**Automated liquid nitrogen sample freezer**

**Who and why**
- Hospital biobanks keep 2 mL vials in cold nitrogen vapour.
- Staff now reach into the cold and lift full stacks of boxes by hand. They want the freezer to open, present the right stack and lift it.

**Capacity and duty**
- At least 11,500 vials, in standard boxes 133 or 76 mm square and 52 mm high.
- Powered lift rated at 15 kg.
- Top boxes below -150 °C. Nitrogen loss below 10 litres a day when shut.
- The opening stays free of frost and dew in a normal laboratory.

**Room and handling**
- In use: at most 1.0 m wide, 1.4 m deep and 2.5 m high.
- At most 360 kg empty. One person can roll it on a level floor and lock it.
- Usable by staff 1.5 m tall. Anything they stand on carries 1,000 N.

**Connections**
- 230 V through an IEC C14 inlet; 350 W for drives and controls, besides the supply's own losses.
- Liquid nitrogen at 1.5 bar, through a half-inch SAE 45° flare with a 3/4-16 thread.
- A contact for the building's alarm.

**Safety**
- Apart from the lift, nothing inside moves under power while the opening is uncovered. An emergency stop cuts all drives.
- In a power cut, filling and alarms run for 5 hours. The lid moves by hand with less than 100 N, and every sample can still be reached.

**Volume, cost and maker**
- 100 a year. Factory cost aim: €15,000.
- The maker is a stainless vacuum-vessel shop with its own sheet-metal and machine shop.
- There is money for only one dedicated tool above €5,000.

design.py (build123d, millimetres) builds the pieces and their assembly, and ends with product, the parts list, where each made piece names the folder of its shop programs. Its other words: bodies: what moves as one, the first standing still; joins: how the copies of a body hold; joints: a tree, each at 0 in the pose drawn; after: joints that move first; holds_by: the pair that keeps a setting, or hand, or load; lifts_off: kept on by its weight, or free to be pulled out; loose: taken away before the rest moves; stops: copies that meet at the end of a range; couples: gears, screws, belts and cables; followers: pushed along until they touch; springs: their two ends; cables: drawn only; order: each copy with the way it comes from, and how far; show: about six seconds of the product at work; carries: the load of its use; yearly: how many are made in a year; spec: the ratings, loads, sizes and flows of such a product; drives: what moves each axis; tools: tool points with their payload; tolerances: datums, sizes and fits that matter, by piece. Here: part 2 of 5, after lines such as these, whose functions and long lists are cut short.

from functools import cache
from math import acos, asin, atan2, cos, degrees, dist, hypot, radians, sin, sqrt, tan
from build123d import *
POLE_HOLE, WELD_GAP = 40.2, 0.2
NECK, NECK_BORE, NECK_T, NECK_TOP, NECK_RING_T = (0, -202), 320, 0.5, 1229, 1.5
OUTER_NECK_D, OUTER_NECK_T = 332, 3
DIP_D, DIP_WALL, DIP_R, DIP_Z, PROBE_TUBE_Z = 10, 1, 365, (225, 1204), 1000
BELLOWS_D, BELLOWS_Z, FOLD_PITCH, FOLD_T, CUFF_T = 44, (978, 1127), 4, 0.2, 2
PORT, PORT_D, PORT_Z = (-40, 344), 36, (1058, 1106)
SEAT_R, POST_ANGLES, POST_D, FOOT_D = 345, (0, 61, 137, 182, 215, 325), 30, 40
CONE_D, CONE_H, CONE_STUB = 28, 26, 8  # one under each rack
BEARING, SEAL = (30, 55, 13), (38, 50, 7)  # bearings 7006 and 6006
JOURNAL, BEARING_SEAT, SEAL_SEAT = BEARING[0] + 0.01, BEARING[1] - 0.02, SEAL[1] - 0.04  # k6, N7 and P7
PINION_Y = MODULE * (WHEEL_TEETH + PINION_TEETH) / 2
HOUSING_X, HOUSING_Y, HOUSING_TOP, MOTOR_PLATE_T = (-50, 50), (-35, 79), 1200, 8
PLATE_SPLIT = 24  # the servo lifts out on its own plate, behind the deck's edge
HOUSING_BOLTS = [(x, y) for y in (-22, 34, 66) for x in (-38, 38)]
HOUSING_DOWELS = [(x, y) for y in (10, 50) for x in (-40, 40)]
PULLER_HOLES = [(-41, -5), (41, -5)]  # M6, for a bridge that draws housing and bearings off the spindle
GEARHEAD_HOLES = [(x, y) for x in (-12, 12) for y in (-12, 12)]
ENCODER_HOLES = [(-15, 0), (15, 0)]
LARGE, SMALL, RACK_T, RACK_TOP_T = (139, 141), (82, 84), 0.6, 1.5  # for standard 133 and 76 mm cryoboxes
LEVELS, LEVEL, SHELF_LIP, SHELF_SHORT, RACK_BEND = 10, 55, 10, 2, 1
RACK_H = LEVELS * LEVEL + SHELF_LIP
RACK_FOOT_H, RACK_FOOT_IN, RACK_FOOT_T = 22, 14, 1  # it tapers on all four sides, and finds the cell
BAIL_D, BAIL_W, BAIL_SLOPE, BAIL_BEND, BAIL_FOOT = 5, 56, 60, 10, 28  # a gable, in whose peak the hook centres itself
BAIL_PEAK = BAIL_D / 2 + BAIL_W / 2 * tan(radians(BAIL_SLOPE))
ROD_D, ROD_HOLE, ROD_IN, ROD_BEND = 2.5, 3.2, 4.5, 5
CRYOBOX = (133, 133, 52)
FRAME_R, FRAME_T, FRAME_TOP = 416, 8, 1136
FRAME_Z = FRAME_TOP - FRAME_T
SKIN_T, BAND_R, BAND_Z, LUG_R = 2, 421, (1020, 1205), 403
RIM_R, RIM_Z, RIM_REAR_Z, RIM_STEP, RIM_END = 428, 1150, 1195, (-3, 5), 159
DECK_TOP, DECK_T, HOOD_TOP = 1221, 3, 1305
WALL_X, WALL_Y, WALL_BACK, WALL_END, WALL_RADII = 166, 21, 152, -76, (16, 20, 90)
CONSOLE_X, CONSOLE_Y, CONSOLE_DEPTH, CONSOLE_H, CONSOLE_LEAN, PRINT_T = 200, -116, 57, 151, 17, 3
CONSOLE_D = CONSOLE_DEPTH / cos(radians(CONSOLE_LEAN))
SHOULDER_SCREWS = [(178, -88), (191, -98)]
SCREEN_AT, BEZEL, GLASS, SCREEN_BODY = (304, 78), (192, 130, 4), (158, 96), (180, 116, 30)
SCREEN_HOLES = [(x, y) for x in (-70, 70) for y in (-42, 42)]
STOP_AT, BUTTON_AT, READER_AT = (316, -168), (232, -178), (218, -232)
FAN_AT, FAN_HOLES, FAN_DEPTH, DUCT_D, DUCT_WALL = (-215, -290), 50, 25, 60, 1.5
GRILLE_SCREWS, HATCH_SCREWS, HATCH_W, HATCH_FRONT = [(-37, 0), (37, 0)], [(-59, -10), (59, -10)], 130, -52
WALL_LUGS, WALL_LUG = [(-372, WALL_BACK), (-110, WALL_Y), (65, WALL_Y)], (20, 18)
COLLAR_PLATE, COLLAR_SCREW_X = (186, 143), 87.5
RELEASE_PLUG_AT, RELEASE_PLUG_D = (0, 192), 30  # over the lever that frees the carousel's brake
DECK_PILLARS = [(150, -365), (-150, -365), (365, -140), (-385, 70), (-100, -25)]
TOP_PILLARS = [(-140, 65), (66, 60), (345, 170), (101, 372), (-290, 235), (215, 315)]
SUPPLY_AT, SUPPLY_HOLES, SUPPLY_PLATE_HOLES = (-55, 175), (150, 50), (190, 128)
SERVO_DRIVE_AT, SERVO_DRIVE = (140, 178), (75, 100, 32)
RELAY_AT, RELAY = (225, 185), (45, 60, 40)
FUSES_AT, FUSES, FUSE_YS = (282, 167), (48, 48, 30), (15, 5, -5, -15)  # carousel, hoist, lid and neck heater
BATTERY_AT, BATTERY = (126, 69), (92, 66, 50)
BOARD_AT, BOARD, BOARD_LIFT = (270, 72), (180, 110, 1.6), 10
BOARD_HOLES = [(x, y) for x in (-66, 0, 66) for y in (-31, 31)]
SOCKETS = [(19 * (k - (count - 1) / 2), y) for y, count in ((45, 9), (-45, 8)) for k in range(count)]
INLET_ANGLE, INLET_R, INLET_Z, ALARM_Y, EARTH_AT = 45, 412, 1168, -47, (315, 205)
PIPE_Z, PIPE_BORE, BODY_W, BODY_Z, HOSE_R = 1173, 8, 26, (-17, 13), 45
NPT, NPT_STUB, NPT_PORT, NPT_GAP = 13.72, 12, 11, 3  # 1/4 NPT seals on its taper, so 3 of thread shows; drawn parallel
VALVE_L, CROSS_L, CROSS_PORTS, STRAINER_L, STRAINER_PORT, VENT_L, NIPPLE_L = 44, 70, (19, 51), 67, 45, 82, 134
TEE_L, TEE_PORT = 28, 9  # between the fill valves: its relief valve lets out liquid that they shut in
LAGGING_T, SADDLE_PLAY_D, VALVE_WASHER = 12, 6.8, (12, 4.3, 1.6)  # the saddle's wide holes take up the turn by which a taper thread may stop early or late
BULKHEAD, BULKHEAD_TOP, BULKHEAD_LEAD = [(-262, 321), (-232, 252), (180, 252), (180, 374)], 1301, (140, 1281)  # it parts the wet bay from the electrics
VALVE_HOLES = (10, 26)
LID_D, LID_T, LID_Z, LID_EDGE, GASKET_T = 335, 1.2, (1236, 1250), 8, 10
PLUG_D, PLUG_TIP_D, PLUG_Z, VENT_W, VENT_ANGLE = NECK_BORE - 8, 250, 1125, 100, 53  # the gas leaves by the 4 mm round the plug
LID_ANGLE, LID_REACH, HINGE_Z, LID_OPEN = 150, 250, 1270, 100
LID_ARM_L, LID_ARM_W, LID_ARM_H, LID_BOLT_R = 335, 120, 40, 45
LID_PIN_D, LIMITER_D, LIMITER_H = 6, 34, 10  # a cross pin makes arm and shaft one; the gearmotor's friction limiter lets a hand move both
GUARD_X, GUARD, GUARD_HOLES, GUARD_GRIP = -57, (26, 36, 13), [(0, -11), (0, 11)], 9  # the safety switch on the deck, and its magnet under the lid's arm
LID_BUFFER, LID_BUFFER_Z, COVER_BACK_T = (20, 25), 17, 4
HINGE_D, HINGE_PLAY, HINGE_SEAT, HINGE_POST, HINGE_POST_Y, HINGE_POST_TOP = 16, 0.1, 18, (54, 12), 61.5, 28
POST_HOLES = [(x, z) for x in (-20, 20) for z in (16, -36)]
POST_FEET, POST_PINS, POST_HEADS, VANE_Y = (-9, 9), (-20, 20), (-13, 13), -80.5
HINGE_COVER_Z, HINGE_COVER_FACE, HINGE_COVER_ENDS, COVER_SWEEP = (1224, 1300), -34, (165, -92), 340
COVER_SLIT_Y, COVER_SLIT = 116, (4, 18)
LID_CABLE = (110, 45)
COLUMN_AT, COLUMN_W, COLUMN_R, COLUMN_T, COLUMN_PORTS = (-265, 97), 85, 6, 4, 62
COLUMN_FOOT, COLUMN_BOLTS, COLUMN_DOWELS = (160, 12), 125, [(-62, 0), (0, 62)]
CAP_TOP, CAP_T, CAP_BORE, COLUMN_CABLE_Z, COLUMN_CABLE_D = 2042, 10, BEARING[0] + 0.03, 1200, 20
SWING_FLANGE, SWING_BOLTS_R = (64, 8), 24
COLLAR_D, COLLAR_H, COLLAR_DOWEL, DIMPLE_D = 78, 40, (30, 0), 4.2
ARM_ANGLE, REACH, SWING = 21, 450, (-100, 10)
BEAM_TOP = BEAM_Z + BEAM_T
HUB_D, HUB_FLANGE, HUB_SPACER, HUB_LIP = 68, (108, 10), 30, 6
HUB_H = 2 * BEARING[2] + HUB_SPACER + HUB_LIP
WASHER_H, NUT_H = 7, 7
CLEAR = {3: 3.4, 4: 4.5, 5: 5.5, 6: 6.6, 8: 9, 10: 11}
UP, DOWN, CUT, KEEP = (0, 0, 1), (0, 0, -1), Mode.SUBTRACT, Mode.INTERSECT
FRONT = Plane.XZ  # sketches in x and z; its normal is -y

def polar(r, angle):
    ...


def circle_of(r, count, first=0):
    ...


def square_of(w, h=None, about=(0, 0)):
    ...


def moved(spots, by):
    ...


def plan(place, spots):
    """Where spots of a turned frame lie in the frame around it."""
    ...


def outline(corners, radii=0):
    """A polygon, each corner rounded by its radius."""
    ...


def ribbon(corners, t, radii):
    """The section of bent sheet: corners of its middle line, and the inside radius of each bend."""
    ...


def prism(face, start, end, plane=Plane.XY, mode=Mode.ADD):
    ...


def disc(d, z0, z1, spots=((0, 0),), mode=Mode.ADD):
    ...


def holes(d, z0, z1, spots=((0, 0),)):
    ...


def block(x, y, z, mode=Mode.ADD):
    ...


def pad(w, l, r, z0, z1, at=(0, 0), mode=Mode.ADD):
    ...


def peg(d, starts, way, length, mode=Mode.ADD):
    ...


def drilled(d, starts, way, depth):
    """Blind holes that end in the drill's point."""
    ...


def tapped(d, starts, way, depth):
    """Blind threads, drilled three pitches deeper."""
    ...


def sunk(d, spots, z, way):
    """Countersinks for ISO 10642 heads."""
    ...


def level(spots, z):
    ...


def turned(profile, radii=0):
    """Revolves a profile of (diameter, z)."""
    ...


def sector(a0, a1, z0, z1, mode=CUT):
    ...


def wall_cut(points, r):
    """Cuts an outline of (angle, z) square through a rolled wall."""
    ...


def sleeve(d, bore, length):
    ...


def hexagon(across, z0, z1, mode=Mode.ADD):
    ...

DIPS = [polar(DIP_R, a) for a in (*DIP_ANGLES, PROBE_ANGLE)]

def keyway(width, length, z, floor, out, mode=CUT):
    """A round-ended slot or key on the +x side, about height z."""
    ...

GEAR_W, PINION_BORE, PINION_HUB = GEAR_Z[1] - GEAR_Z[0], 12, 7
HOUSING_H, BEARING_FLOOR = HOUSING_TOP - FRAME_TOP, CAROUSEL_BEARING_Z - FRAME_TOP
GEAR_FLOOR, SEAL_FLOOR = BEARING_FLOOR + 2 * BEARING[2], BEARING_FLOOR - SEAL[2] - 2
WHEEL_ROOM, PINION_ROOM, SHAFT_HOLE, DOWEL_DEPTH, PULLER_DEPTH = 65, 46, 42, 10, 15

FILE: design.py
def make_gear_housing():
    with BuildPart() as part:
        block(HOUSING_X, HOUSING_Y, (0, HOUSING_H))
        holes(WHEEL_ROOM, GEAR_FLOOR, HOUSING_H)
        holes(PINION_ROOM, GEAR_FLOOR, HOUSING_H, [(0, PINION_Y)])
        holes(BEARING_SEAT, BEARING_FLOOR, HOUSING_H)
        holes(SEAL_SEAT, SEAL_FLOOR, HOUSING_H)
        holes(SHAFT_HOLE, 0, HOUSING_H)
        holes(CLEAR[8], 0, HOUSING_H, HOUSING_BOLTS)
        drilled(5, level(HOUSING_DOWELS, HOUSING_H), DOWN, DOWEL_DEPTH)
        tapped(6, level(PULLER_HOLES, HOUSING_H), DOWN, PULLER_DEPTH)
    return part.part


def housing_plate(y0, y1):
    pad(HOUSING_X[1] - HOUSING_X[0], y1 - y0, 4, 0, MOTOR_PLATE_T, (0, (y0 + y1) / 2))
    for d, spots in ((CLEAR[8], HOUSING_BOLTS), (5, HOUSING_DOWELS)):
        holes(d, 0, MOTOR_PLATE_T, [(x, y) for x, y in spots if y0 < y < y1])


def make_motor_plate():
    with BuildPart() as part:
        housing_plate(PLATE_SPLIT, HOUSING_Y[1])
        holes(25, 0, MOTOR_PLATE_T, [(0, PINION_Y)])
        holes(CLEAR[4], 0, MOTOR_PLATE_T, moved(GEARHEAD_HOLES, (0, PINION_Y)))
    return part.part


def make_encoder_plate():
    with BuildPart() as part:
        housing_plate(HOUSING_Y[0], PLATE_SPLIT - 0.6)
        holes(15, 0, MOTOR_PLATE_T)
        holes(3, 0, MOTOR_PLATE_T, ENCODER_HOLES)
    return part.part


def make_carousel_servo():
    with BuildPart() as part:
        pad(42, 42, 4, 0, 88)
        disc(24.96, -3, 0)
        prism(outline([(-20, 47), (20, 47), (20, 87), (-20, 87)], 5), -141, -21, FRONT)
        prism(ribbon([(138, 62), (150, 62), (150, 89)], 3, 3), -6, 6, Plane.YZ)  # the lever that frees its brake
        holes(PINION_BORE + 0.1, -3, 20)
        holes(4, 0, 9, GEARHEAD_HOLES)
    return part.part


def make_carousel_servo_shaft():
    with BuildPart() as part:
        disc(PINION_BORE - 0.02, -34, 19.9)
        keyway(4, 16, -25, 3.5, 7.5, Mode.ADD)
    return part.part


def make_carousel_encoder():
    with BuildPart() as part:
        pad(40, 18, 4, 0, 3)
        pad(20, 18, 2, 3, 8)
        disc(14, -7.5, 0)
        holes(CLEAR[3], 0, 3, ENCODER_HOLES)
    return part.part


def make_shaft_seal():
    with BuildPart() as part:
        turned([(SEAL[0], 1), (SEAL[0] + 3, 0), (SEAL[1], 0), (SEAL[1], SEAL[2]), (SEAL[1] - 3, SEAL[2]), (SEAL[1] - 3, 2), (SEAL[0] + 4, 2), (SEAL[0] + 3, 5), (SEAL[0], 5)])
    return part.part


# ---------------------------------------------------------------- racks: they open toward -y
def rack_frame(size):
    w, d = (size[0] - RACK_T) / 2, size[1] / 2
    with BuildPart() as part:
        prism(ribbon([(-w, -d), (-w, d - RACK_T / 2), (w, d - RACK_T / 2), (w, -d)], RACK_T, RACK_BEND), 0, RACK_H)
        with BuildSketch(Plane.YZ):
            with Locations(*[(0, SHELF_LIP + LEVEL * k + 23) for k in range(LEVELS)]):
                RectangleRounded(size[1] - 36, 28, 6)
        extrude(amount=size[0], both=True, mode=CUT)
    return part.part


def shelf(size, t=RACK_T):
    """Its top is z = 0; the lips are spot-welded to the rack."""
    w, d = size[0] / 2 - RACK_T - t / 2, size[1] / 2
    with BuildPart() as part:
        prism(ribbon([(-w, -SHELF_LIP), (-w, -t / 2), (w, -t / 2), (w, -SHELF_LIP)], t, max(t, RACK_BEND)), SHELF_SHORT - d, d, FRONT)
        holes(ROD_HOLE, -t, 0, [(0, ROD_IN - d)])
    return part.part


def make_large_rack():
    return rack_frame(LARGE)


def make_small_rack():
    return rack_frame(SMALL)


def make_large_shelf():
    return shelf(LARGE)


def make_small_shelf():
    return shelf(SMALL)


def make_large_rack_top():
    return shelf(LARGE, RACK_TOP_T)


def make_small_rack_top():
    return shelf(SMALL, RACK_TOP_T)


def rack_foot(size):
    """A trough under the rack, whose side walls it continues; its sole is z = 0."""
    t, w, d = RACK_FOOT_T, (size[0] - RACK_FOOT_T) / 2, size[1] / 2
    low, high = Vector(w - RACK_FOOT_IN, t / 2), Vector(w, RACK_FOOT_H - 4)
    slope, sole = (high - low).length, d - RACK_FOOT_IN
    with BuildPart() as part:
        prism(ribbon([(-w, RACK_FOOT_H), (-w, high.Y), (-low.X, low.Y), low, high, (w, RACK_FOOT_H)], t, t), -d, d, FRONT)
        for side in (-1, 1):
            up = Vector(side * RACK_FOOT_IN, 0, high.Y - low.Y).normalized()
            flank = Plane((side * low.X, 0, low.Y), (0, 1, 0), Vector(0, 1, 0).cross(up))
            for end in (-1, 1):
                prism(outline([(end * sole, -3), (end * sole, 2), (end * d, slope - 2), (end * (d + 1), slope - 2), (end * (d + 1), -3)]), -3, 3, flank, CUT)
            block((-low.X, low.X), sorted((side * sole, side * d)), (0, 2 * t), CUT)
        holes(CONE_D + 1, 0, t)
    return part.part


def make_large_rack_foot():
    return rack_foot(LARGE)


def make_small_rack_foot():
    return rack_foot(SMALL)


def wire(d, corners, radius):
    with BuildPart() as part:
        with BuildLine() as path:
            FilletPolyline(*corners, radius=radius)
        with BuildSketch(Plane(corners[0], z_dir=Vector(corners[1]) - Vector(corners[0]))):
            Circle(d / 2)
        sweep(path=path.wire())
    return part.part


BAIL_PATH = [(-BAIL_FOOT, -BAIL_W / 2, BAIL_D / 2), (0, -BAIL_W / 2, BAIL_D / 2), (0, 0, BAIL_PEAK), (0, BAIL_W / 2, BAIL_D / 2), (BAIL_FOOT, BAIL_W / 2, BAIL_D / 2)]
ROD_PATH = [(0, 0, 4 - RACK_H), (0, 0, 16), (16, 0, 16), (16, 0, 0)]


def make_rack_handle():
    return wire(BAIL_D, BAIL_PATH, BAIL_BEND)


def make_retaining_rod():
    return wire(ROD_D, ROD_PATH, ROD_BEND)


def make_cryobox():
    with BuildPart() as part:
        pad(CRYOBOX[0] - 3, CRYOBOX[1] - 3, 3, 0, 28)
        pad(*CRYOBOX[:2], 4, 28, CRYOBOX[2])
    return part.part


# ---------------------------------------------------------------- deck frame and shroud
HINGE = Pos(*NECK, HINGE_Z) * Rot(0, 0, LID_ANGLE) * Pos(LID_REACH, 0, 0)  # the hinge lies along its y
COLUMN = Pos(*COLUMN_AT, 0)
ARM = COLUMN * Rot(0, 0, ARM_ANGLE)
INLET = Rot(0, 0, INLET_ANGLE) * Pos(INLET_R, 0, FRAME_TOP)
INLET_SCREWS = [(-16, -38), (-16, 38)]
POST_YS = [side * (HINGE_POST_Y + HINGE_POST[1] / 2) for side in (1, -1)]
POST_SCREWS = plan(HINGE, [(x, y) for x in POST_FEET for y in POST_YS])
POST_DOWELS = plan(HINGE, [(x, y) for x in POST_PINS for y in POST_YS])
COVER_SCREWS = plan(HINGE, [(x, y) for x in POST_HEADS for y in POST_YS])
GUARD_SCREWS = moved(GUARD_HOLES, (GUARD_X, 0))
FRAME_BOLTS, LUG_SCREWS = [polar(SEAT_R, a) for a in POST_ANGLES], circle_of(LUG_R, 6)
PIPE_X, PIPE_Y = DIPS[0][0] + 2 * HOSE_R, DIPS[0][1]  # the fill elbow
VALVE_XS = [PIPE_X + BODY_W / 2 + (NPT_GAP + VALVE_L) * k + (NPT_GAP + TEE_L) * (k - 1) for k in (1, 2)]  # their inlets
TEE_X = VALVE_XS[0] + NPT_GAP + TEE_L
CROSS_X = VALVE_XS[1] + NPT_GAP
STRAINER_X, BRANCH_Y = CROSS_X + CROSS_L + NPT_GAP, PIPE_Y + BODY_W / 2 + NPT_GAP
VENT_XS, NIPPLE_X = [CROSS_X + x for x in CROSS_PORTS] + [TEE_X - TEE_PORT], STRAINER_X + STRAINER_PORT  # bypass, relief of the supply side, relief between the fill valves; supply
SADDLE_X = VALVE_XS[0] - VALVE_L, STRAINER_X + STRAINER_L
VALVE_SCREWS = [(start + side * hole, PIPE_Y) for start, side in ((VALVE_XS[1], -1), (STRAINER_X, 1)) for hole in VALVE_HOLES]
WALL_SCREWS = moved(WALL_LUGS, (0, SKIN_T / 2 + WALL_LUG[1] - 7))
COLLAR_SCREWS = moved([(-COLLAR_SCREW_X, 0), (COLLAR_SCREW_X, 0)], COLUMN_AT)


def module_holes(size):
    return [(0, side * (size[1] / 2 + 6)) for side in (-1, 1)]


MODULE_SCREWS = [spot for size, centre in ((SERVO_DRIVE, SERVO_DRIVE_AT), (RELAY, RELAY_AT), (BATTERY, BATTERY_AT), (FUSES, FUSES_AT)) for spot in moved(module_holes(size), centre)]
SUPPLY_SCREWS, SUPPLY_PLATE_SCREWS = square_of(*SUPPLY_HOLES, SUPPLY_AT), square_of(*SUPPLY_PLATE_HOLES, SUPPLY_AT)
SADDLE_SCREWS = [(x, PIPE_Y - BODY_W / 2 - 6.5) for x in (SADDLE_X[0] + 20, SADDLE_X[1] - 20)]
PANEL_SCREWS = moved(GRILLE_SCREWS, FAN_AT) + HATCH_SCREWS + COLLAR_SCREWS + WALL_SCREWS


def make_deck_frame():
    with BuildPart() as part:
        disc(2 * FRAME_R, 0, FRAME_T)
        for d, spots in ((OUTER_NECK_D + 4, [NECK]), (BELLOWS_D + 14, [(0, 0)]), (60, [PORT]), (30, DIPS), (DUCT_D + 0.3, [FAN_AT]),
                         (CLEAR[10], FRAME_BOLTS + square_of(COLUMN_BOLTS, about=COLUMN_AT)), (CLEAR[6], POST_SCREWS), (CLEAR[5], DECK_PILLARS + TOP_PILLARS),
                         (10, SUPPLY_SCREWS), (8, HOUSING_BOLTS), (6, moved(COLUMN_DOWELS, COLUMN_AT) + POST_DOWELS), (5, LUG_SCREWS + SADDLE_SCREWS),
                         (4, MODULE_SCREWS + SUPPLY_PLATE_SCREWS + plan(INLET, INLET_SCREWS) + [EARTH_AT]), (3, moved(BOARD_HOLES, BOARD_AT))):
            holes(d, 0, FRAME_T, spots)
        block((-20, 20), (NECK[1], 0), (0, FRAME_T), CUT)
        for (a, y), (b, _) in zip(VALVE_SCREWS[::2], VALVE_SCREWS[1::2]):  # the cold screws touch only the saddle
            pad(abs(a - b) + 20, 20, 10, 0, FRAME_T, ((a + b) / 2, y), CUT)
    return part.part


def pillar(d, length, thread):
    with BuildPart() as part:
        disc(d, 0, length)
        tapped(thread, [(0, 0, 0)], UP, 14)
        tapped(thread, [(0, 0, length)], DOWN, 14)
    return part.part


def make_deck_pillar():
    return pillar(12, DECK_TOP - DECK_T - FRAME_TOP, 5)


def make_top_pillar():
    return pillar(12, HOOD_TOP - SKIN_T - FRAME_TOP, 5)


def make_band():
    low = BAND_Z[0]
    with BuildPart() as part:
        disc(2 * BAND_R, 0, BAND_Z[1] - low)
        holes(2 * (BAND_R - SKIN_T), 0, BAND_Z[1] - low)
        sector(INLET_ANGLE - 9, INLET_ANGLE + 5, INLET_Z - 21 - low, INLET_Z + 21 - low)  # mains inlet and alarm socket
        for x in (*VENT_XS, NIPPLE_X):  # gas outlets and liquid inlet
            peg(26, [(0, 0, PIPE_Z - low)], (x, sqrt(BAND_R**2 - x**2), 0), RIM_R, CUT)
    return part.part


def make_band_lug():
    with BuildPart() as part:
        disc(2 * (BAND_R - SKIN_T - WELD_GAP), 0, DECK_T)
        block((LUG_R - 10, BAND_R), (-14, 14), (0, DECK_T), KEEP)
        holes(CLEAR[6], 0, DECK_T, [(LUG_R, 0)])
    return part.part


def console_y(z, behind=0):
    return CONSOLE_Y + behind + z * tan(radians(CONSOLE_LEAN))


def make_rim():
    """The deck is z = 0. On the right it rises into the console's cheek."""
    low, rear, hood, top = RIM_Z - DECK_TOP, RIM_REAR_Z - DECK_TOP, HOOD_TOP - DECK_TOP, CONSOLE_H
    edge = lambda z, behind=0: (degrees(asin(console_y(z, behind) / (RIM_R - SKIN_T))), z)
    with BuildPart() as part:
        disc(2 * RIM_R, low, top)
        holes(2 * (RIM_R - SKIN_T), low, top)
        sector(RIM_END, 335, 0, top)
        wall_cut([(-30, 0), edge(0), edge(top + 5), (-30, top + 5)], RIM_R)
        wall_cut([(15, hood), edge(hood, CONSOLE_D), edge(top + 5, CONSOLE_D), (15, top + 5)], RIM_R)
        sector(10, RIM_END + 1, hood, top)
        wall_cut([(RIM_STEP[0], low - 1), (RIM_STEP[1], rear), (15, rear), (15, low - 1)], RIM_R)
        sector(10, RIM_END, low, rear)
    return part.part


RIM_IN = RIM_R - SKIN_T - WELD_GAP


def behind_wall(gap, sweep, end):
    """The plan of the raised rear of the hood."""
    side = SKIN_T / 2 + gap
    return outline([(-RIM_R, WALL_BACK + side), (side - WALL_X, WALL_BACK + side), (side - WALL_X, WALL_Y + side), (WALL_X + side, WALL_Y + side), (WALL_X + side, end), (RIM_R, end), (RIM_R, RIM_R), (-RIM_R, RIM_R)],
                   [0, WALL_RADII[0] + SKIN_T + gap, WALL_RADII[1] - gap, sweep, 0, 0, 0, 0])


def make_deck():
    with BuildPart() as part:
        disc(2 * RIM_IN, 0, DECK_T)
        prism(behind_wall(1, 60, CONSOLE_Y + CONSOLE_D + 10), 0, DECK_T, mode=CUT)
        for x, y in WALL_LUGS:
            pad(WALL_LUG[0], 2 * WALL_LUG[1], 3, 0, DECK_T, (x, y + SKIN_T / 2))
        pad(COLUMN_FOOT[0] + 4, COLUMN_FOOT[0] + 4, 16, 0, DECK_T, COLUMN_AT, CUT)  # the column lifts out here
        for near, far in ((HINGE_POST_Y - 1, POST_YS[0] + 8), (1 - HINGE_POST_Y, VANE_Y - 3)):
            prism(outline(plan(HINGE, [(-29, near), (29, near), (29, far), (-29, far)]), 2), 0, DECK_T, mode=CUT)
        pad(62, 62, 4, 0, DECK_T, FAN_AT, CUT)  # the fog fan lifts out here
        block((HOUSING_X[0] - 3, HOUSING_X[1] + 3), (NECK[1], HOUSING_Y[1]), (0, DECK_T), CUT)  # and the carousel's gear housing here
        for d, spots in ((OUTER_NECK_D + 2, [NECK]), (22.3, [STOP_AT]), (19.3, [BUTTON_AT]), (12, [READER_AT] + plan(HINGE, [LID_CABLE, (GUARD_X, 0)])),
                         (CLEAR[5], DECK_PILLARS), (4, SHOULDER_SCREWS), (3, PANEL_SCREWS + plan(HINGE, GUARD_SCREWS))):
            holes(d, 0, DECK_T, spots)
    return part.part


def make_fan_grille():
    with BuildPart() as part:
        pad(86, 68, 6, 0, SKIN_T)
        for k in range(-2, 3):
            pad(5, 50 - 7 * abs(k), 2.5, 0, SKIN_T, (9 * k, 0), CUT)
        holes(CLEAR[4], 0, SKIN_T, square_of(FAN_HOLES))
        holes(CLEAR[3], 0, SKIN_T, GRILLE_SCREWS)
    return part.part


def make_fog_duct():
    """It leads the fog past the electrics, and out under the band."""
    return sleeve(DUCT_D, DUCT_D - 2 * DUCT_WALL, DECK_TOP - FAN_DEPTH - 1 - FRAME_Z)


def make_hatch():
    back = WALL_Y - SKIN_T / 2 - 0.5
    with BuildPart() as part:
        pad(HATCH_W, back - HATCH_FRONT, 4, 0, SKIN_T, (0, (back + HATCH_FRONT) / 2))
        holes(LID_D + 2, 0, SKIN_T, [NECK])
        holes(CLEAR[3], 0, SKIN_T, HATCH_SCREWS)
    return part.part


def make_hood_wall():
    start = -sqrt(RIM_IN**2 - (WALL_BACK + SKIN_T / 2) ** 2)
    with BuildPart() as part:
        prism(ribbon([(start, WALL_BACK), (-WALL_X, WALL_BACK), (-WALL_X, WALL_Y), (WALL_X, WALL_Y), (WALL_X, WALL_END)], SKIN_T, WALL_RADII), 0, HOOD_TOP - DECK_TOP)
    return part.part


def make_wall_lug():
    """The wall's middle is y = 0."""
    w, l = WALL_LUG
    with BuildPart() as part:
        prism(outline(moved([(-w / 2, 0), (w / 2, 0), (w / 2, l), (-w / 2, l)], (0, SKIN_T / 2)), [0, 0, 3, 3]), 0, SKIN_T)
        holes(CLEAR[3], 0, SKIN_T, [(0, WALL_SCREWS[0][1] - WALL_LUGS[0][1])])
    return part.part


def make_top_cover():
    with BuildPart() as part:
        disc(2 * RIM_IN - 1, 0, SKIN_T)
        prism(behind_wall(0.5, WALL_RADII[2] + SKIN_T + 0.5, WALL_END + 0.5), 0, SKIN_T, mode=KEEP)
        block((CONSOLE_X - 0.6, RIM_R), (CONSOLE_Y, console_y(HOOD_TOP - DECK_TOP, CONSOLE_D) + 2), (0, SKIN_T), CUT)
        holes(CLEAR[5], 0, SKIN_T, TOP_PILLARS)
        holes(RELEASE_PLUG_D, 0, SKIN_T, [RELEASE_PLUG_AT])
    return part.part


SCREEN = Pos(0, CONSOLE_Y, 0) * Rot(90 - CONSOLE_LEAN, 0, 0) * Pos(*SCREEN_AT, 0)  # on the console's face
SCREEN_LEAD = (BOARD_AT[0] + SOCKETS[15][0] - SCREEN_AT[0], -16)
SCREEN_STANDOFF = CONSOLE_DEPTH - SKIN_T - SCREEN_BODY[2]


def console_side(inset=0):
    """Corners of the console's side, so far inside its skin; the deck is z = 0."""
    front, foot, top = inset / cos(radians(CONSOLE_LEAN)), inset * sin(radians(CONSOLE_LEAN)), CONSOLE_H - inset
    return [(console_y(z, behind), z) for z, behind in ((foot, front), (top, front), (top, CONSOLE_D - front), (foot, CONSOLE_D - front))]


def make_console():
    screen, t = Plane(SCREEN), SKIN_T
    edge = [(sqrt(RIM_IN**2 - console_y(z) ** 2) - SCREEN_AT[0], z / cos(radians(CONSOLE_LEAN)) - SCREEN_AT[1]) for z in (-2, CONSOLE_H)]
    with BuildPart() as part:
        prism(ribbon([*console_side(t / 2)[:2], (console_side()[2][0] - 0.6, CONSOLE_H - t / 2)], t, t), CONSOLE_X + t, RIM_R, Plane.YZ)
        disc(2 * RIM_IN, 0, CONSOLE_H, mode=KEEP)
        prism(outline([*edge, *moved(edge[::-1], (20, 0))]), -t - 0.1, 1, screen, CUT)
        a, b, d, c = square_of(SCREEN_BODY[0] + 1, SCREEN_BODY[1] + 1)
        prism(outline([a, b, c, d], 2), -2 * t, 1, screen, CUT)
    return part.part


def make_console_back():
    """It lies in the screen's frame, from z = 0 toward the screen."""
    lean, left = radians(CONSOLE_LEAN), CONSOLE_X + SKIN_T - SCREEN_AT[0]
    ends = [(sqrt(RIM_IN**2 - console_y(z, CONSOLE_D - SKIN_T) ** 2) - SCREEN_AT[0] - 0.1, z / cos(lean) + CONSOLE_D * sin(lean) - SCREEN_AT[1]) for z in (0, CONSOLE_H - SKIN_T - 0.7)]
    with BuildPart() as part:
        prism(outline([(left, ends[0][1]), *ends, (left, ends[1][1])]), 0, SKIN_T)
        holes(CLEAR[4], 0, SKIN_T, SCREEN_HOLES)
        holes(20, 0, SKIN_T, [SCREEN_LEAD])
    return part.part


def make_console_cheek():
    with BuildPart() as part:
        prism(outline(console_side(), [0, 2 * SKIN_T, 0, 0]), CONSOLE_X, CONSOLE_X + SKIN_T, Plane.YZ)
    return part.part


def make_console_shoulder():
    """It carries the console's face round into the hood's wall."""
    hood, t, back = HOOD_TOP - DECK_TOP, PRINT_T, WALL_END - 0.3
    with BuildPart() as part:
        prism(outline([(CONSOLE_Y, 0), (back, 0), (back, hood), (console_y(hood), hood)]), WALL_X - SKIN_T / 2, CONSOLE_X - 0.3, Plane.YZ)
        fillet(part.faces().sort_by(Axis.X)[0].edges().sort_by(SortBy.LENGTH)[-1], 12)
        prism(outline([(console_y(12, 6), 12), (back - t, 12), (back - t, hood - t), (console_y(hood - t, 6), hood - t)]), WALL_X + 4, CONSOLE_X, Plane.YZ, CUT)
        holes(2.8, 0, 12, SHOULDER_SCREWS)
    return part.part


def make_screen():
    with BuildPart() as part:
        pad(*BEZEL[:2], 4, 0, BEZEL[2])
        chamfer(part.edges().group_by(Axis.Z)[-1], 1.5)
        pad(*SCREEN_BODY[:2], 3, -SCREEN_BODY[2], 0)
        pad(*GLASS, 3, 1, BEZEL[2], mode=CUT)
        holes(4, -SCREEN_BODY[2], 8 - SCREEN_BODY[2], SCREEN_HOLES)
    return part.part


def make_screen_glass():
    with BuildPart() as part:
        pad(*GLASS, 3, 1, 2.5)
    return part.part


def make_column_collar():
    """It closes the deck round the column, up to the hood's wall."""
    (w, l), back = COLLAR_PLATE, WALL_BACK - SKIN_T - COLUMN_AT[1]
    with BuildPart() as part:
        prism(outline([(-w / 2, back - l), (w / 2, back - l), (w / 2, back), (-w / 2, back)], [6, 6, 18, 3]), 0, SKIN_T)
        pad(COLUMN_W + 1, COLUMN_W + 1, COLUMN_R, 0, SKIN_T, mode=CUT)
        holes(CLEAR[3], 0, SKIN_T, [(-COLLAR_SCREW_X, 0), (COLLAR_SCREW_X, 0)])
    return part.part


# ---------------------------------------------------------------- electrics and valves
def make_controller_board():
    with BuildPart() as part:
        pad(*BOARD[:2], 3, 0, BOARD[2])
        holes(3.2, 0, BOARD[2], BOARD_HOLES)
    return part.part


def make_board_plug():
    with BuildPart() as part:
        pad(15.4, 7.3, 0, 0, 9)
        prism(outline([(-5.5, 9), (5.5, 9), (5.5, 17), (3, 20), (-5.5, 20)]), -7, 7, Plane.YZ)
    return part.part


def make_inlet_panel():
    z = INLET_Z - FRAME_TOP
    with BuildPart() as part:
        prism(ribbon([(-26, 1), (-1, 1), (-1, z + 26)], SKIN_T, 2), -48, 13 - ALARM_Y, FRONT)
        block((-3, 1), (-23.75, 23.75), (z - 13.75, z + 13.75), CUT)  # cut-out for an IEC C14 inlet
        peg(12.2, [(1, ALARM_Y, z)], (-1, 0, 0), 2 * SKIN_T, CUT)
        holes(CLEAR[4], 0, SKIN_T, INLET_SCREWS)
    return part.part


def make_mains_inlet():
    with BuildPart() as part:
        pad(51.5, 31, 2, 0, 3)
        pad(47.1, 27.1, 2, -24, 0)
        prism(outline([(-22, -12.3), (-10, -12.3), (-5, -7.3), (-5, 7.3), (-10, 12.3), (-22, 12.3)]), -13.5, 3, mode=CUT)
        for x, y in ((-15.5, -7), (-15.5, 7), (-11.5, 0)):
            pad(4, 2, 0, -14, 1.5, (x, y))
        pad(13, 18, 1, 3, 5, (14, 0))
        for side in (-1, 1):
            prism(outline([(side * 13.2, -2.1), (side * 14.5, -2.1), (side * 13.2, -9)]), -4, 4, Plane.YZ)
    return part.part


def make_alarm_socket():
    with BuildPart() as part:
        hexagon(15, 0, 3)
        turned([(0, -12), (12, -12), (12, 0), (14, 0), (14, 12), (11, 12), (11, 4), (8, 4), (8, 11), (0, 11)])
    return part.part


def make_power_supply():
    with BuildPart() as part:
        pad(215, 115, 0, 0, 30)
        block((90, 108), (-58, 58), (8, 30), CUT)
        block((93, 105), (-43, 43), (8, 18))
        holes(56, 28, 30, [(-55, 0)])
        disc(22, 28, 30, [(-55, 0)])
        holes(4, 0, 5, square_of(*SUPPLY_HOLES))
    return part.part


def make_supply_plate():
    with BuildPart() as part:
        pad(SUPPLY_PLATE_HOLES[0] + 14, SUPPLY_PLATE_HOLES[1] + 12, 5, 0, SKIN_T)
        holes(CLEAR[4], 0, SKIN_T, square_of(*SUPPLY_HOLES) + square_of(*SUPPLY_PLATE_HOLES))
    return part.part


def make_module(size):
    """A boxed drive or relay with two screw flanges and rows of terminals on top."""
    w, l, h = size
    with BuildPart() as part:
        pad(w, l + 24, 3, 0, 3)
        pad(w, l, 2, 3, h - 6)
        for side in (-1, 1):
            pad(12, l - 8, 0, h - 6, h, (side * (w / 2 - 8), 0))
        holes(CLEAR[4], 0, 3, module_holes(size))
    return part.part


def make_fuse_block():
    """Its blade fuses pull out upward."""
    with BuildPart() as part:
        add(make_module(FUSES))
        for y in FUSE_YS:
            pad(19, 5, 1, FUSES[2] - 6, FUSES[2] + 6, (0, y))
    return part.part


def make_earth_lug():
    with BuildPart() as part:
        pad(20, 8, 3.9, 0, 1, (6, 0))
        disc(5, 1, 10, [(12, 0)])
        holes(4.3, 0, 1)
    return part.part


def make_fan():
    with BuildPart() as part:
        pad(60, 60, 4, -FAN_DEPTH, 0)
        holes(57, -22, 0)
        for a in range(0, 360, 90):
            prism(outline([polar(14, a + 8), polar(28, a + 4), polar(30, a + 45), polar(28, a + 86), polar(14, a + 82)]), -FAN_DEPTH, -22, mode=CUT)
        disc(26, -22, -2)
        with Locations(*[Rot(0, 0, 360 * k / 7) * Pos(19.5, 0, -11) * Rot(40, 0, 0) for k in range(7)]):
            Box(15, 11, 1)
        holes(4, -10, 0, square_of(FAN_HOLES))
    return part.part


def make_button(d, behind):
    with BuildPart() as part:
        turned([(0, -behind), (d, -behind), (d, 0), (d + 3, 0), (d + 3, 1), (d + 1, 2), (d - 3, 2), (d - 3, 0.5), (0, 0.5)])
    return part.part


def make_button_cap(d):
    with BuildPart() as part:
        turned([(0, 0.5), (d - 3.2, 0.5), (d - 3.2, 4), (0, 4)], [0, 0, 1, 0])
    return part.part


def make_stop_button():
    with BuildPart() as part:
        turned([(0, -38), (22, -38), (22, 0), (26, 0), (26, 3), (17, 5), (17, 14), (0, 14)])
    return part.part


def make_stop_cap():
    with BuildPart() as part:
        turned([(0, 14), (24, 14), (34, 17), (34, 22), (0, 23)], [0, 0, 1, 3, 0])
    return part.part


def make_nut(d, across, height):
    with BuildPart() as part:
        hexagon(across, 0, height)
        holes(d, 0, height)
    return part.part


def make_panel_nut(d):
    return make_nut(d, d + 3, 3)


def make_card_reader():
    with BuildPart() as part:
        pad(52, 56, 6, 0, 5)
        chamfer(part.edges().group_by(Axis.Z)[-1], 2)
    return part.part


EAST, WEST, NORTH = (1, 0, 0), (-1, 0, 0), (0, 1, 0)
HALF_BODY, COIL_Z, SOCKET_DEPTH = BODY_W / 2, (28, 68), 16
CROSS_MOUTHS = [((0, 0, 0), EAST), ((CROSS_L, 0, 0), WEST), *[((x, HALF_BODY, 0), (0, -1, 0)) for x in CROSS_PORTS], ((CROSS_L / 2, 0, BODY_Z[1]), DOWN)]
TEE_MOUTHS = [((TEE_L, 0, 0), WEST), ((TEE_PORT, -HALF_BODY, 0), NORTH)]


def pipe_body(x0, x1):
    block((x0, x1), (-HALF_BODY, HALF_BODY), BODY_Z)


def pipe_stub(bore_to):
    """A stub toward -x, and the passage from its tip."""
    peg(NPT, [(0, 0, 0)], WEST, NPT_STUB)
    peg(PIPE_BORE, [(-NPT_STUB, 0, 0)], EAST, NPT_STUB + bore_to, CUT)


def pipe_port(mouth, way):
    peg(NPT, [mouth], way, NPT_PORT, CUT)
    peg(PIPE_BORE, [mouth], way, HALF_BODY, CUT)


def make_solenoid_valve():
    """The stub is its inlet."""
    with BuildPart() as part:
        pipe_body(0, VALVE_L)
        disc(18, BODY_Z[1], COIL_Z[0], [(VALVE_L / 2, 0)])
        pipe_stub(VALVE_L)
        pipe_port((VALVE_L, 0, 0), WEST)
        holes(4, BODY_Z[0], -6, [(x, 0) for x in VALVE_HOLES])
    return part.part


def make_valve_coil():
    with BuildPart() as part:
        pad(32, 28, 6, *COIL_Z, (VALVE_L / 2, 0))
    return part.part


def make_fill_elbow():
    """Its 10 mm tube end stands as high as the dip tubes."""
    with BuildPart() as part:
        pipe_body(0, BODY_W)
        disc(DIP_D, 0, DIP_Z[1] - PIPE_Z, [(HALF_BODY, 0)])
        pipe_stub(HALF_BODY + PIPE_BORE / 2 + 1)
        holes(PIPE_BORE - 0.5, 0, DIP_Z[1] - PIPE_Z, [(HALF_BODY, 0)])
    return part.part


def make_fill_hose():
    """An arch from the fill tube's end, at the origin, to the elbow: the tube is free to move with the inner vessel."""
    with BuildPart() as part:
        with BuildLine(FRONT) as path:
            CenterArc((HOSE_R, 20), HOSE_R, 180, -180)
        with BuildSketch(Plane.XY.offset(20)):
            Circle(7)
            Circle(PIPE_BORE / 2, mode=CUT)
        sweep(path=path.wire())
        for x in (0, 2 * HOSE_R):
            prism(outline(moved(circle_of(17 / sqrt(3), 6), (x, 0))), -SOCKET_DEPTH, 4)
            disc(16, 4, 20, [(x, 0)])
            holes(PIPE_BORE, 0, 20, [(x, 0)])
            holes(DIP_D, -SOCKET_DEPTH, 0, [(x, 0)])
    return part.part


def make_pipe_cross():
    with BuildPart() as part:
        pipe_body(0, CROSS_L)
        peg(PIPE_BORE + 0.5, [(0, 0, 0)], EAST, CROSS_L, CUT)
        for mouth, way in CROSS_MOUTHS:
            pipe_port(mouth, way)
    return part.part

def make_relief_tee():
    """The stub screws into the upstream fill valve."""
    with BuildPart() as part:
        pipe_body(0, TEE_L)
        pipe_stub(TEE_L)
        for mouth, way in TEE_MOUTHS:
            pipe_port(mouth, way)
    return part.part


def make_strainer():
    with BuildPart() as part:
        pipe_body(0, STRAINER_L)
        pipe_stub(STRAINER_L - 4)
        peg(NPT, [(STRAINER_PORT, HALF_BODY, 0)], (0, -1, 0), NPT_PORT, CUT)
        holes(4, BODY_Z[0], -6, [(x, 0) for x in VALVE_HOLES])
    return part.part


def make_relief_valve():
    """Its seat is shut."""
    with BuildPart() as part:
        peg(22, [(0, 0, 0)], EAST, VALVE_L)
        pipe_stub(VALVE_L / 2)
        pipe_port((VALVE_L, 0, 0), WEST)
    return part.part


def make_vent_elbow():
    """It takes the gas out through the band, and turns it to the floor."""
    with BuildPart() as part:
        peg(NPT, [(0, 0, 0)], EAST, VENT_L)
        block((VENT_L - 10, VENT_L + 10), (-10, 10), (BODY_Z[0], 10))
        pipe_stub(VENT_L + PIPE_BORE / 2 + 1)
        peg(NPT, [(VENT_L, 0, BODY_Z[0])], UP, NPT_PORT, CUT)
        holes(PIPE_BORE - 0.5, BODY_Z[0], 0, [(VENT_L, 0)])
    return part.part


def make_muffler():
    with BuildPart() as part:
        turned([(PIPE_BORE, -NPT_STUB), (NPT, -NPT_STUB), (NPT, 0), (17, 0), (17, 31), (11, 34), (0, 34), (0, 28), (PIPE_BORE, 28)])
    return part.part


def make_line_sensor():
    with BuildPart() as part:
        turned([(0, -NPT_STUB), (NPT, -NPT_STUB), (NPT, 0), (17, 0), (17, 12), (24, 12), (24, 56), (0, 56)])
    return part.part


FLARE_D = 19.05


def make_inlet_nipple():
    """1/4 NPT at z < 0; outside, a 1/2 inch SAE 45 degree flare with a 3/4-16 thread."""
    top = NIPPLE_L
    with BuildPart() as part:
        turned([(0, -NPT_STUB), (NPT, -NPT_STUB), (NPT, top - 21), (16.5, top - 21), (16.5, top - 18), (FLARE_D, top - 18), (FLARE_D, top - 4.5), (FLARE_D - 9, top), (0, top)])
        hexagon(21, top - 31, top - 21)
        holes(PIPE_BORE, -NPT_STUB, top)
    return part.part


SADDLE = SADDLE_X[1] - SADDLE_X[0], BODY_W + 2 * LAGGING_T, PIPE_Z + BODY_Z[0] - FRAME_TOP


def make_valve_saddle():
    """A thermal break between the valves and the frame."""
    with BuildPart() as part:
        block((0, SADDLE[0]), (-SADDLE[1] / 2, SADDLE[1] / 2), (0, SADDLE[2]))
        for d, spots in ((SADDLE_PLAY_D, VALVE_SCREWS), (CLEAR[5], SADDLE_SCREWS)):
            holes(d, 0, SADDLE[2], moved(spots, (-SADDLE_X[0], -PIPE_Y)))
    return part.part


def make_valve_lagging():
    """Foam tape round the whole run, as one solid, simplified; the pipe's axis is the x axis."""
    (x0, x1), (low, high), t = (PIPE_X - HALF_BODY, SADDLE_X[1]), BODY_Z, LAGGING_T
    with BuildPart() as part:
        block((x0 - t, x1 + t), (-HALF_BODY - t, HALF_BODY + t), (low, high + t))
        block((x0, x1), (-HALF_BODY, HALF_BODY), BODY_Z, CUT)
        for a, b in (VENT_XS[:2], VENT_XS[2:] * 2):
            block((a - HALF_BODY, b + HALF_BODY), (0, HALF_BODY + t), BODY_Z, CUT)
        holes(20, high, high + t, [(x, 0) for x in (PIPE_X, *[x - VALVE_L / 2 for x in VALVE_XS], CROSS_X + CROSS_L / 2)])
        peg(NPT + 0.3, [(NIPPLE_X, 0, 0)], NORTH, HALF_BODY + t, CUT)
        holes(10, low, low + 6, moved(SADDLE_SCREWS, (0, -PIPE_Y)))
    return part.part


def make_bulkhead():
    """Welded all along its foot: melt water can only run off at the frame's rim."""
    x, z = BULKHEAD_LEAD
    with BuildPart() as part:
        prism(ribbon(BULKHEAD, SKIN_T, 3), 0, BULKHEAD_TOP - FRAME_TOP)
        peg(20, [(x, BULKHEAD[1][1] - SKIN_T, z - FRAME_TOP)], NORTH, 2 * SKIN_T, CUT)
    return part.part


def make_tube_sensor(sheath=0):
    """A transmitter on a compression fitting; z = 0 is the dip tube's end."""
    with BuildPart() as part:
        hexagon(17, -SOCKET_DEPTH, 6)
        disc(24, 6, 56)
        holes(DIP_D, -SOCKET_DEPTH, 0)
        if sheath:
            disc(4, -sheath, 0)
    return part.part


# ---------------------------------------------------------------- lid
LID_BOLTS = circle_of(LID_BOLT_R, 4, 45)
LID_H, LID_BOLT_DEPTH = LID_Z[1] - LID_Z[0], 12
LID_ARM_RADII, LID_ARM_SKIN, LID_POCKET, LID_POCKET_X, LID_WELL = [3, 3, LID_ARM_W / 2, LID_ARM_W / 2], 5, (118, LID_ARM_W - 12, 10), -131, 66


def make_lid_cover():
    r = (LID_D - LID_T) / 2
    with BuildPart() as part:
        revolve(FRONT * ribbon([(0, LID_H - LID_T / 2), (r, LID_H - LID_T / 2), (r, 0)], LID_T, LID_EDGE - LID_T), Axis.Z)
        holes(CLEAR[5], 0, LID_H, LID_BOLTS)
    return part.part


def make_lid_plug():
    """The face for the gasket is z = 0."""
    top, tip, flange = LID_H - LID_T, PLUG_Z - LID_Z[0], LID_D - 2 * LID_T - 0.4
    with BuildPart() as part:
        turned([(0, tip), (PLUG_TIP_D, tip), (PLUG_D, -14), (PLUG_D, 0), (flange, 0), (flange, top - 6), (flange - 12, top), (110, top), (110, top - 4), (0, top - 4)])
    return part.part


def make_lid_gasket():
    """Soft EPDM sponge: the lid's weight squeezes it by 30%."""
    with BuildPart() as part:
        disc(LID_D - 1, 0, GASKET_T)
        holes(PLUG_D + 1, 0, GASKET_T)
        block((0, LID_D), (-VENT_W / 2, VENT_W / 2), (0, GASKET_T), CUT)  # vent for the boil-off, toward the fog fan
    return part.part


def make_lid_arm():
    """The hinge is the y axis."""
    w, h = LID_ARM_W / 2, LID_ARM_H / 2
    with BuildPart() as part:
        prism(outline([(h, -w), (h, w), (-LID_ARM_L, w), (-LID_ARM_L, -w)], LID_ARM_RADII), -h, h)
        pad(*LID_POCKET, -h, h - LID_ARM_SKIN, (LID_POCKET_X, 0), CUT)
        holes(LID_WELL, -h, h - LID_ARM_SKIN, [(-LID_REACH, 0)])
        tapped(5, level(moved(LID_BOLTS, (-LID_REACH, 0)), -h), UP, LID_BOLT_DEPTH)
        peg(HINGE_D, [(0, -w, 0)], (0, 1, 0), LID_ARM_W, CUT)
        holes(LID_PIN_D, -h, h)
        tapped(3, level(GUARD_SCREWS, -h), UP, 9)
    return part.part


STUB_D, STUB_Z, LID_KEY = 14, (73, 110), (5, 28, 92, 4)  # keyway DIN 6885


def make_hinge_shaft():
    with BuildPart() as part:
        turned([(0, VANE_Y), (HINGE_D - 2, VANE_Y), (HINGE_D - HINGE_PLAY, VANE_Y + 1), (HINGE_D - HINGE_PLAY, STUB_Z[0]), (STUB_D - 0.02, STUB_Z[0]), (STUB_D - 0.02, STUB_Z[1] - 1), (STUB_D - 2, STUB_Z[1]), (0, STUB_Z[1])])
        tapped(5, [(0, 0, VANE_Y)], UP, 12)
        peg(LID_PIN_D, [(0, -HINGE_D / 2, 0)], NORTH, HINGE_D, CUT)
        keyway(*LID_KEY, STUB_D)
    return part.part


def make_guard_block():
    """The safety switch and its magnet have the same case."""
    with BuildPart() as part:
        pad(*GUARD[:2], 3, 0, GUARD[2])
        holes(CLEAR[3], 0, GUARD_GRIP, GUARD_HOLES)
        holes(7, GUARD_GRIP, GUARD[2], GUARD_HOLES)
    return part.part


def make_hinge_post():
    (w, t), foot = HINGE_POST, FRAME_TOP - HINGE_Z
    with BuildPart() as part:
        prism(outline([(-w / 2, foot), (w / 2, foot), (w / 2, HINGE_POST_TOP), (-w / 2, HINGE_POST_TOP)], [0, 0, 3, 3]), -t / 2, t / 2, FRONT)
        peg(HINGE_SEAT, [(0, -t / 2, 0)], (0, 1, 0), t, CUT)
        peg(4, [(x, -t / 2, z) for x, z in POST_HOLES], (0, 1, 0), t, CUT)
        tapped(6, [(x, 0, foot) for x in POST_FEET], UP, 15)
        drilled(6, [(x, 0, foot) for x in POST_PINS], UP, 13)
        tapped(4, [(x, 0, HINGE_POST_TOP) for x in POST_HEADS], DOWN, 9)
    return part.part


def make_hinge_bush():
    with BuildPart() as part:
        turned([(HINGE_D + 0.03, -0.5), (HINGE_D + 1, -1), (24, -1), (24, 0), (HINGE_SEAT + 0.04, 0), (HINGE_SEAT + 0.04, 11), (HINGE_D + 1, 11), (HINGE_D + 0.03, 10.5)])
    return part.part


def make_lid_vane():
    with BuildPart() as part:
        disc(18, 0, 2)
        prism(outline([(0, -6), (29, -6), (29, 6), (0, 6)], [0, 2, 2, 0]), 0, 2)
        holes(CLEAR[5], 0, 2)
    return part.part


def make_lid_sensor():
    with BuildPart() as part:
        pad(12, 32, 2, 0, 6, (0, 10))
        holes(CLEAR[4], 0, 6)
    return part.part


LID_GEARBOX_W = 38


def make_lid_gearmotor():
    """Its mounting face is y = 0."""
    with BuildPart() as part:
        prism(outline([(-27, -44), (30, -44), (30, 25), (-27, 25)], 5), -LID_GEARBOX_W, 0, FRONT)
        peg(38, [(30, LID_GEARBOX_W / 2, -25)], (1, 0, 0), 104)
        peg(25.1, [(0, 0, 0)], (0, 1, 0), LID_GEARBOX_W, CUT)
        peg(CLEAR[4], [(x, 0, z) for x, z in POST_HOLES], (0, 1, 0), LID_GEARBOX_W, CUT)
    return part.part


def make_lid_gearmotor_output():
    """The nut at its end presses disc springs on the limiter's linings."""
    springs, top = LID_GEARBOX_W + 0.5, LID_GEARBOX_W + LIMITER_H
    with BuildPart() as part:
        disc(25, 0.2, springs)
        disc(LIMITER_D, springs, top - 6)
        hexagon(30, top - 6, top)
        holes(STUB_D, 0, top)
        block((0, 9.3), (-2.5, 2.5), (0, top), CUT)
    return part.part


NOTCH_X, NOTCH_Y = 52, HINGE_POST_Y - 0.3  # the open lid leaves a finger room
BUFFER_EDGE = NOTCH_X - LID_BUFFER[1], LID_BUFFER_Z + LID_BUFFER[0] / 2
LID_LIFT = round(degrees(atan2(*BUFFER_EDGE) + acos(LID_ARM_H / 2 / hypot(*BUFFER_EDGE))), 1)  # there it meets its buffer
HINGE_COVER_H = HINGE_COVER_Z[1] - HINGE_COVER_Z[0]


def hinge_cover_plan(inset):
    """Corners of the cover so far inside its skin, from one side of the notch round to the other."""
    face, (front, back), r = HINGE_COVER_FACE + inset, HINGE_COVER_ENDS, BAND_R - inset
    slide = inset * tan(radians(30)), inset * tan(radians(15))
    a, b, c = plan(HINGE, [(face, front - slide[0]), (face, back + inset), (22 - slide[1], back + inset)])
    ends = [degrees(asin(y / r)) for y in (a[1], c[1])]
    half = (ends[1] - ends[0]) / 2
    d, e = (polar(r, 180 - end) for end in ends)
    return [*plan(HINGE, [(face, NOTCH_Y)]), a, d, polar(r / cos(radians(half)), 180 - ends[0] - half), e, c, b, *plan(HINGE, [(face, -NOTCH_Y)])]


def make_hinge_cover_side():
    with BuildPart() as part:
        prism(ribbon(hinge_cover_plan(SKIN_T / 2)[:5], SKIN_T, [4, 4, COVER_SWEEP]), 0, HINGE_COVER_H)
        prism(outline(plan(HINGE, [(HINGE_COVER_FACE + x, COVER_SLIT_Y + side * COVER_SLIT[0] / 2) for x, side in ((-1, -1), (3, -1), (3, 1), (-1, 1))])), 0, COVER_SLIT[1], mode=CUT)
    return part.part


def make_hinge_cover_rear():
    (x, y), *rest = hinge_cover_plan(SKIN_T / 2)[4:]
    with BuildPart() as part:
        prism(ribbon([(x + SKIN_T / 2 + WELD_GAP, y), *rest], SKIN_T, 4), 0, HINGE_COVER_H)
    return part.part


def make_hinge_cover_top():
    corners = hinge_cover_plan(SKIN_T + WELD_GAP) + plan(HINGE, [(NOTCH_X, -NOTCH_Y), (NOTCH_X, NOTCH_Y)])
    with BuildPart() as part:
        prism(outline(corners, [0, 4, 4, COVER_SWEEP, 0, 4, 4, 0, 0, 0]), 0, SKIN_T)
        holes(CLEAR[4], 0, SKIN_T, COVER_SCREWS)
    return part.part


def make_hinge_cover_back():
    """The hinge's axis lies at x = 0, and x points down."""
    top, low = HINGE_Z - HINGE_COVER_Z[1] + SKIN_T, HINGE_Z - HINGE_COVER_Z[0]
    with BuildPart() as part:
        block((top, low), (-NOTCH_Y - 6, NOTCH_Y + 6), (0, COVER_BACK_T))
        holes(CLEAR[6], 0, COVER_BACK_T, [(-LID_BUFFER_Z, 0)])
    return part.part


def make_lid_buffer():
    with BuildPart() as part:
        disc(LID_BUFFER[0], 0, LID_BUFFER[1])
        holes(6, 0, 8)
    return part.part


# ---------------------------------------------------------------- column
COLUMN_Z = FRAME_TOP + COLUMN_FOOT[1]
COLUMN_L = CAP_TOP - CAP_T - COLUMN_Z
COLUMN_SCREWS = square_of(COLUMN_PORTS)
SWING_BOLTS = circle_of(SWING_BOLTS_R, 4, 45)


def make_column():
    with BuildPart() as part:
        with BuildSketch() as room:
            Rectangle(COLUMN_W - 2 * COLUMN_T, COLUMN_W - 2 * COLUMN_T)
            with Locations(*square_of(COLUMN_PORTS + 14)):
                RectangleRounded(30, 30, 8, mode=CUT)
        pad(COLUMN_W, COLUMN_W, COLUMN_R, 0, COLUMN_L)
        prism(room.sketch.face(), 0, COLUMN_L, mode=CUT)
        holes(6.8, 0, COLUMN_L, COLUMN_SCREWS)
        holes(8, 0, 24, COLUMN_SCREWS)
        holes(8, COLUMN_L - 24, COLUMN_L, COLUMN_SCREWS)
        peg(COLUMN_CABLE_D, [(0, 0, COLUMN_CABLE_Z - COLUMN_Z)], (1, 0, 0), COLUMN_W, CUT)
    return part.part


def make_column_foot():
    w, t = COLUMN_FOOT
    with BuildPart() as part:
        pad(w, w, 16, 0, t)
        holes(CLEAR[10], 0, t, square_of(COLUMN_BOLTS))
        holes(6, 0, t, COLUMN_DOWELS)
        holes(CLEAR[8], 0, t, COLUMN_SCREWS)
        sunk(8, COLUMN_SCREWS, 0, UP)
    return part.part


def make_column_cap():
    with BuildPart() as part:
        pad(COLUMN_W, COLUMN_W, COLUMN_R, 0, CAP_T)
        holes(CAP_BORE, 0, CAP_T)
        holes(8, 0, CAP_T, [COLLAR_DOWEL])
        holes(6, 0, CAP_T, SWING_BOLTS)
        holes(CLEAR[8], 0, CAP_T, COLUMN_SCREWS)
        sunk(8, COLUMN_SCREWS, CAP_T, DOWN)
    return part.part


SWING_NUT_Z = BEAM_TOP + HUB_H - HUB_LIP + WASHER_H
SWING_TOP, SWING_THREAD = SWING_NUT_Z + NUT_H + 2 - (CAP_TOP - CAP_T), 12


def make_swing_spindle():
    """Its flange is screwed to the cap from below, at z = 0; the top is threaded M30 x 1.5."""
    flange, t = SWING_FLANGE
    with BuildPart() as part:
        turned([(16, 1 - t), (18, -t), (flange, -t), (flange, 0), (BEARING[0], 0), (BEARING[0], SWING_TOP - 1), (BEARING[0] - 2, SWING_TOP), (18, SWING_TOP), (16, SWING_TOP - 1)])
        holes(CLEAR[6], -t, 0, SWING_BOLTS)
    return part.part


def arm_over(x, y):
    """Swing and trolley travel that bring the rope over this spot."""
    return round(degrees(atan2(y - COLUMN_AT[1], x - COLUMN_AT[0])) - ARM_ANGLE, 2), round(REACH - dist((x, y), COLUMN_AT), 2)


def under_neck(handle, reach):
    """Where a rack's handle stands under the neck, plumb under the rope at this reach."""
    rack, column = hypot(*handle), hypot(*COLUMN_AT)
    return polar(rack, degrees(atan2(COLUMN_AT[1], COLUMN_AT[0]) + acos((rack**2 + column**2 - reach**2) / (2 * rack * column))))
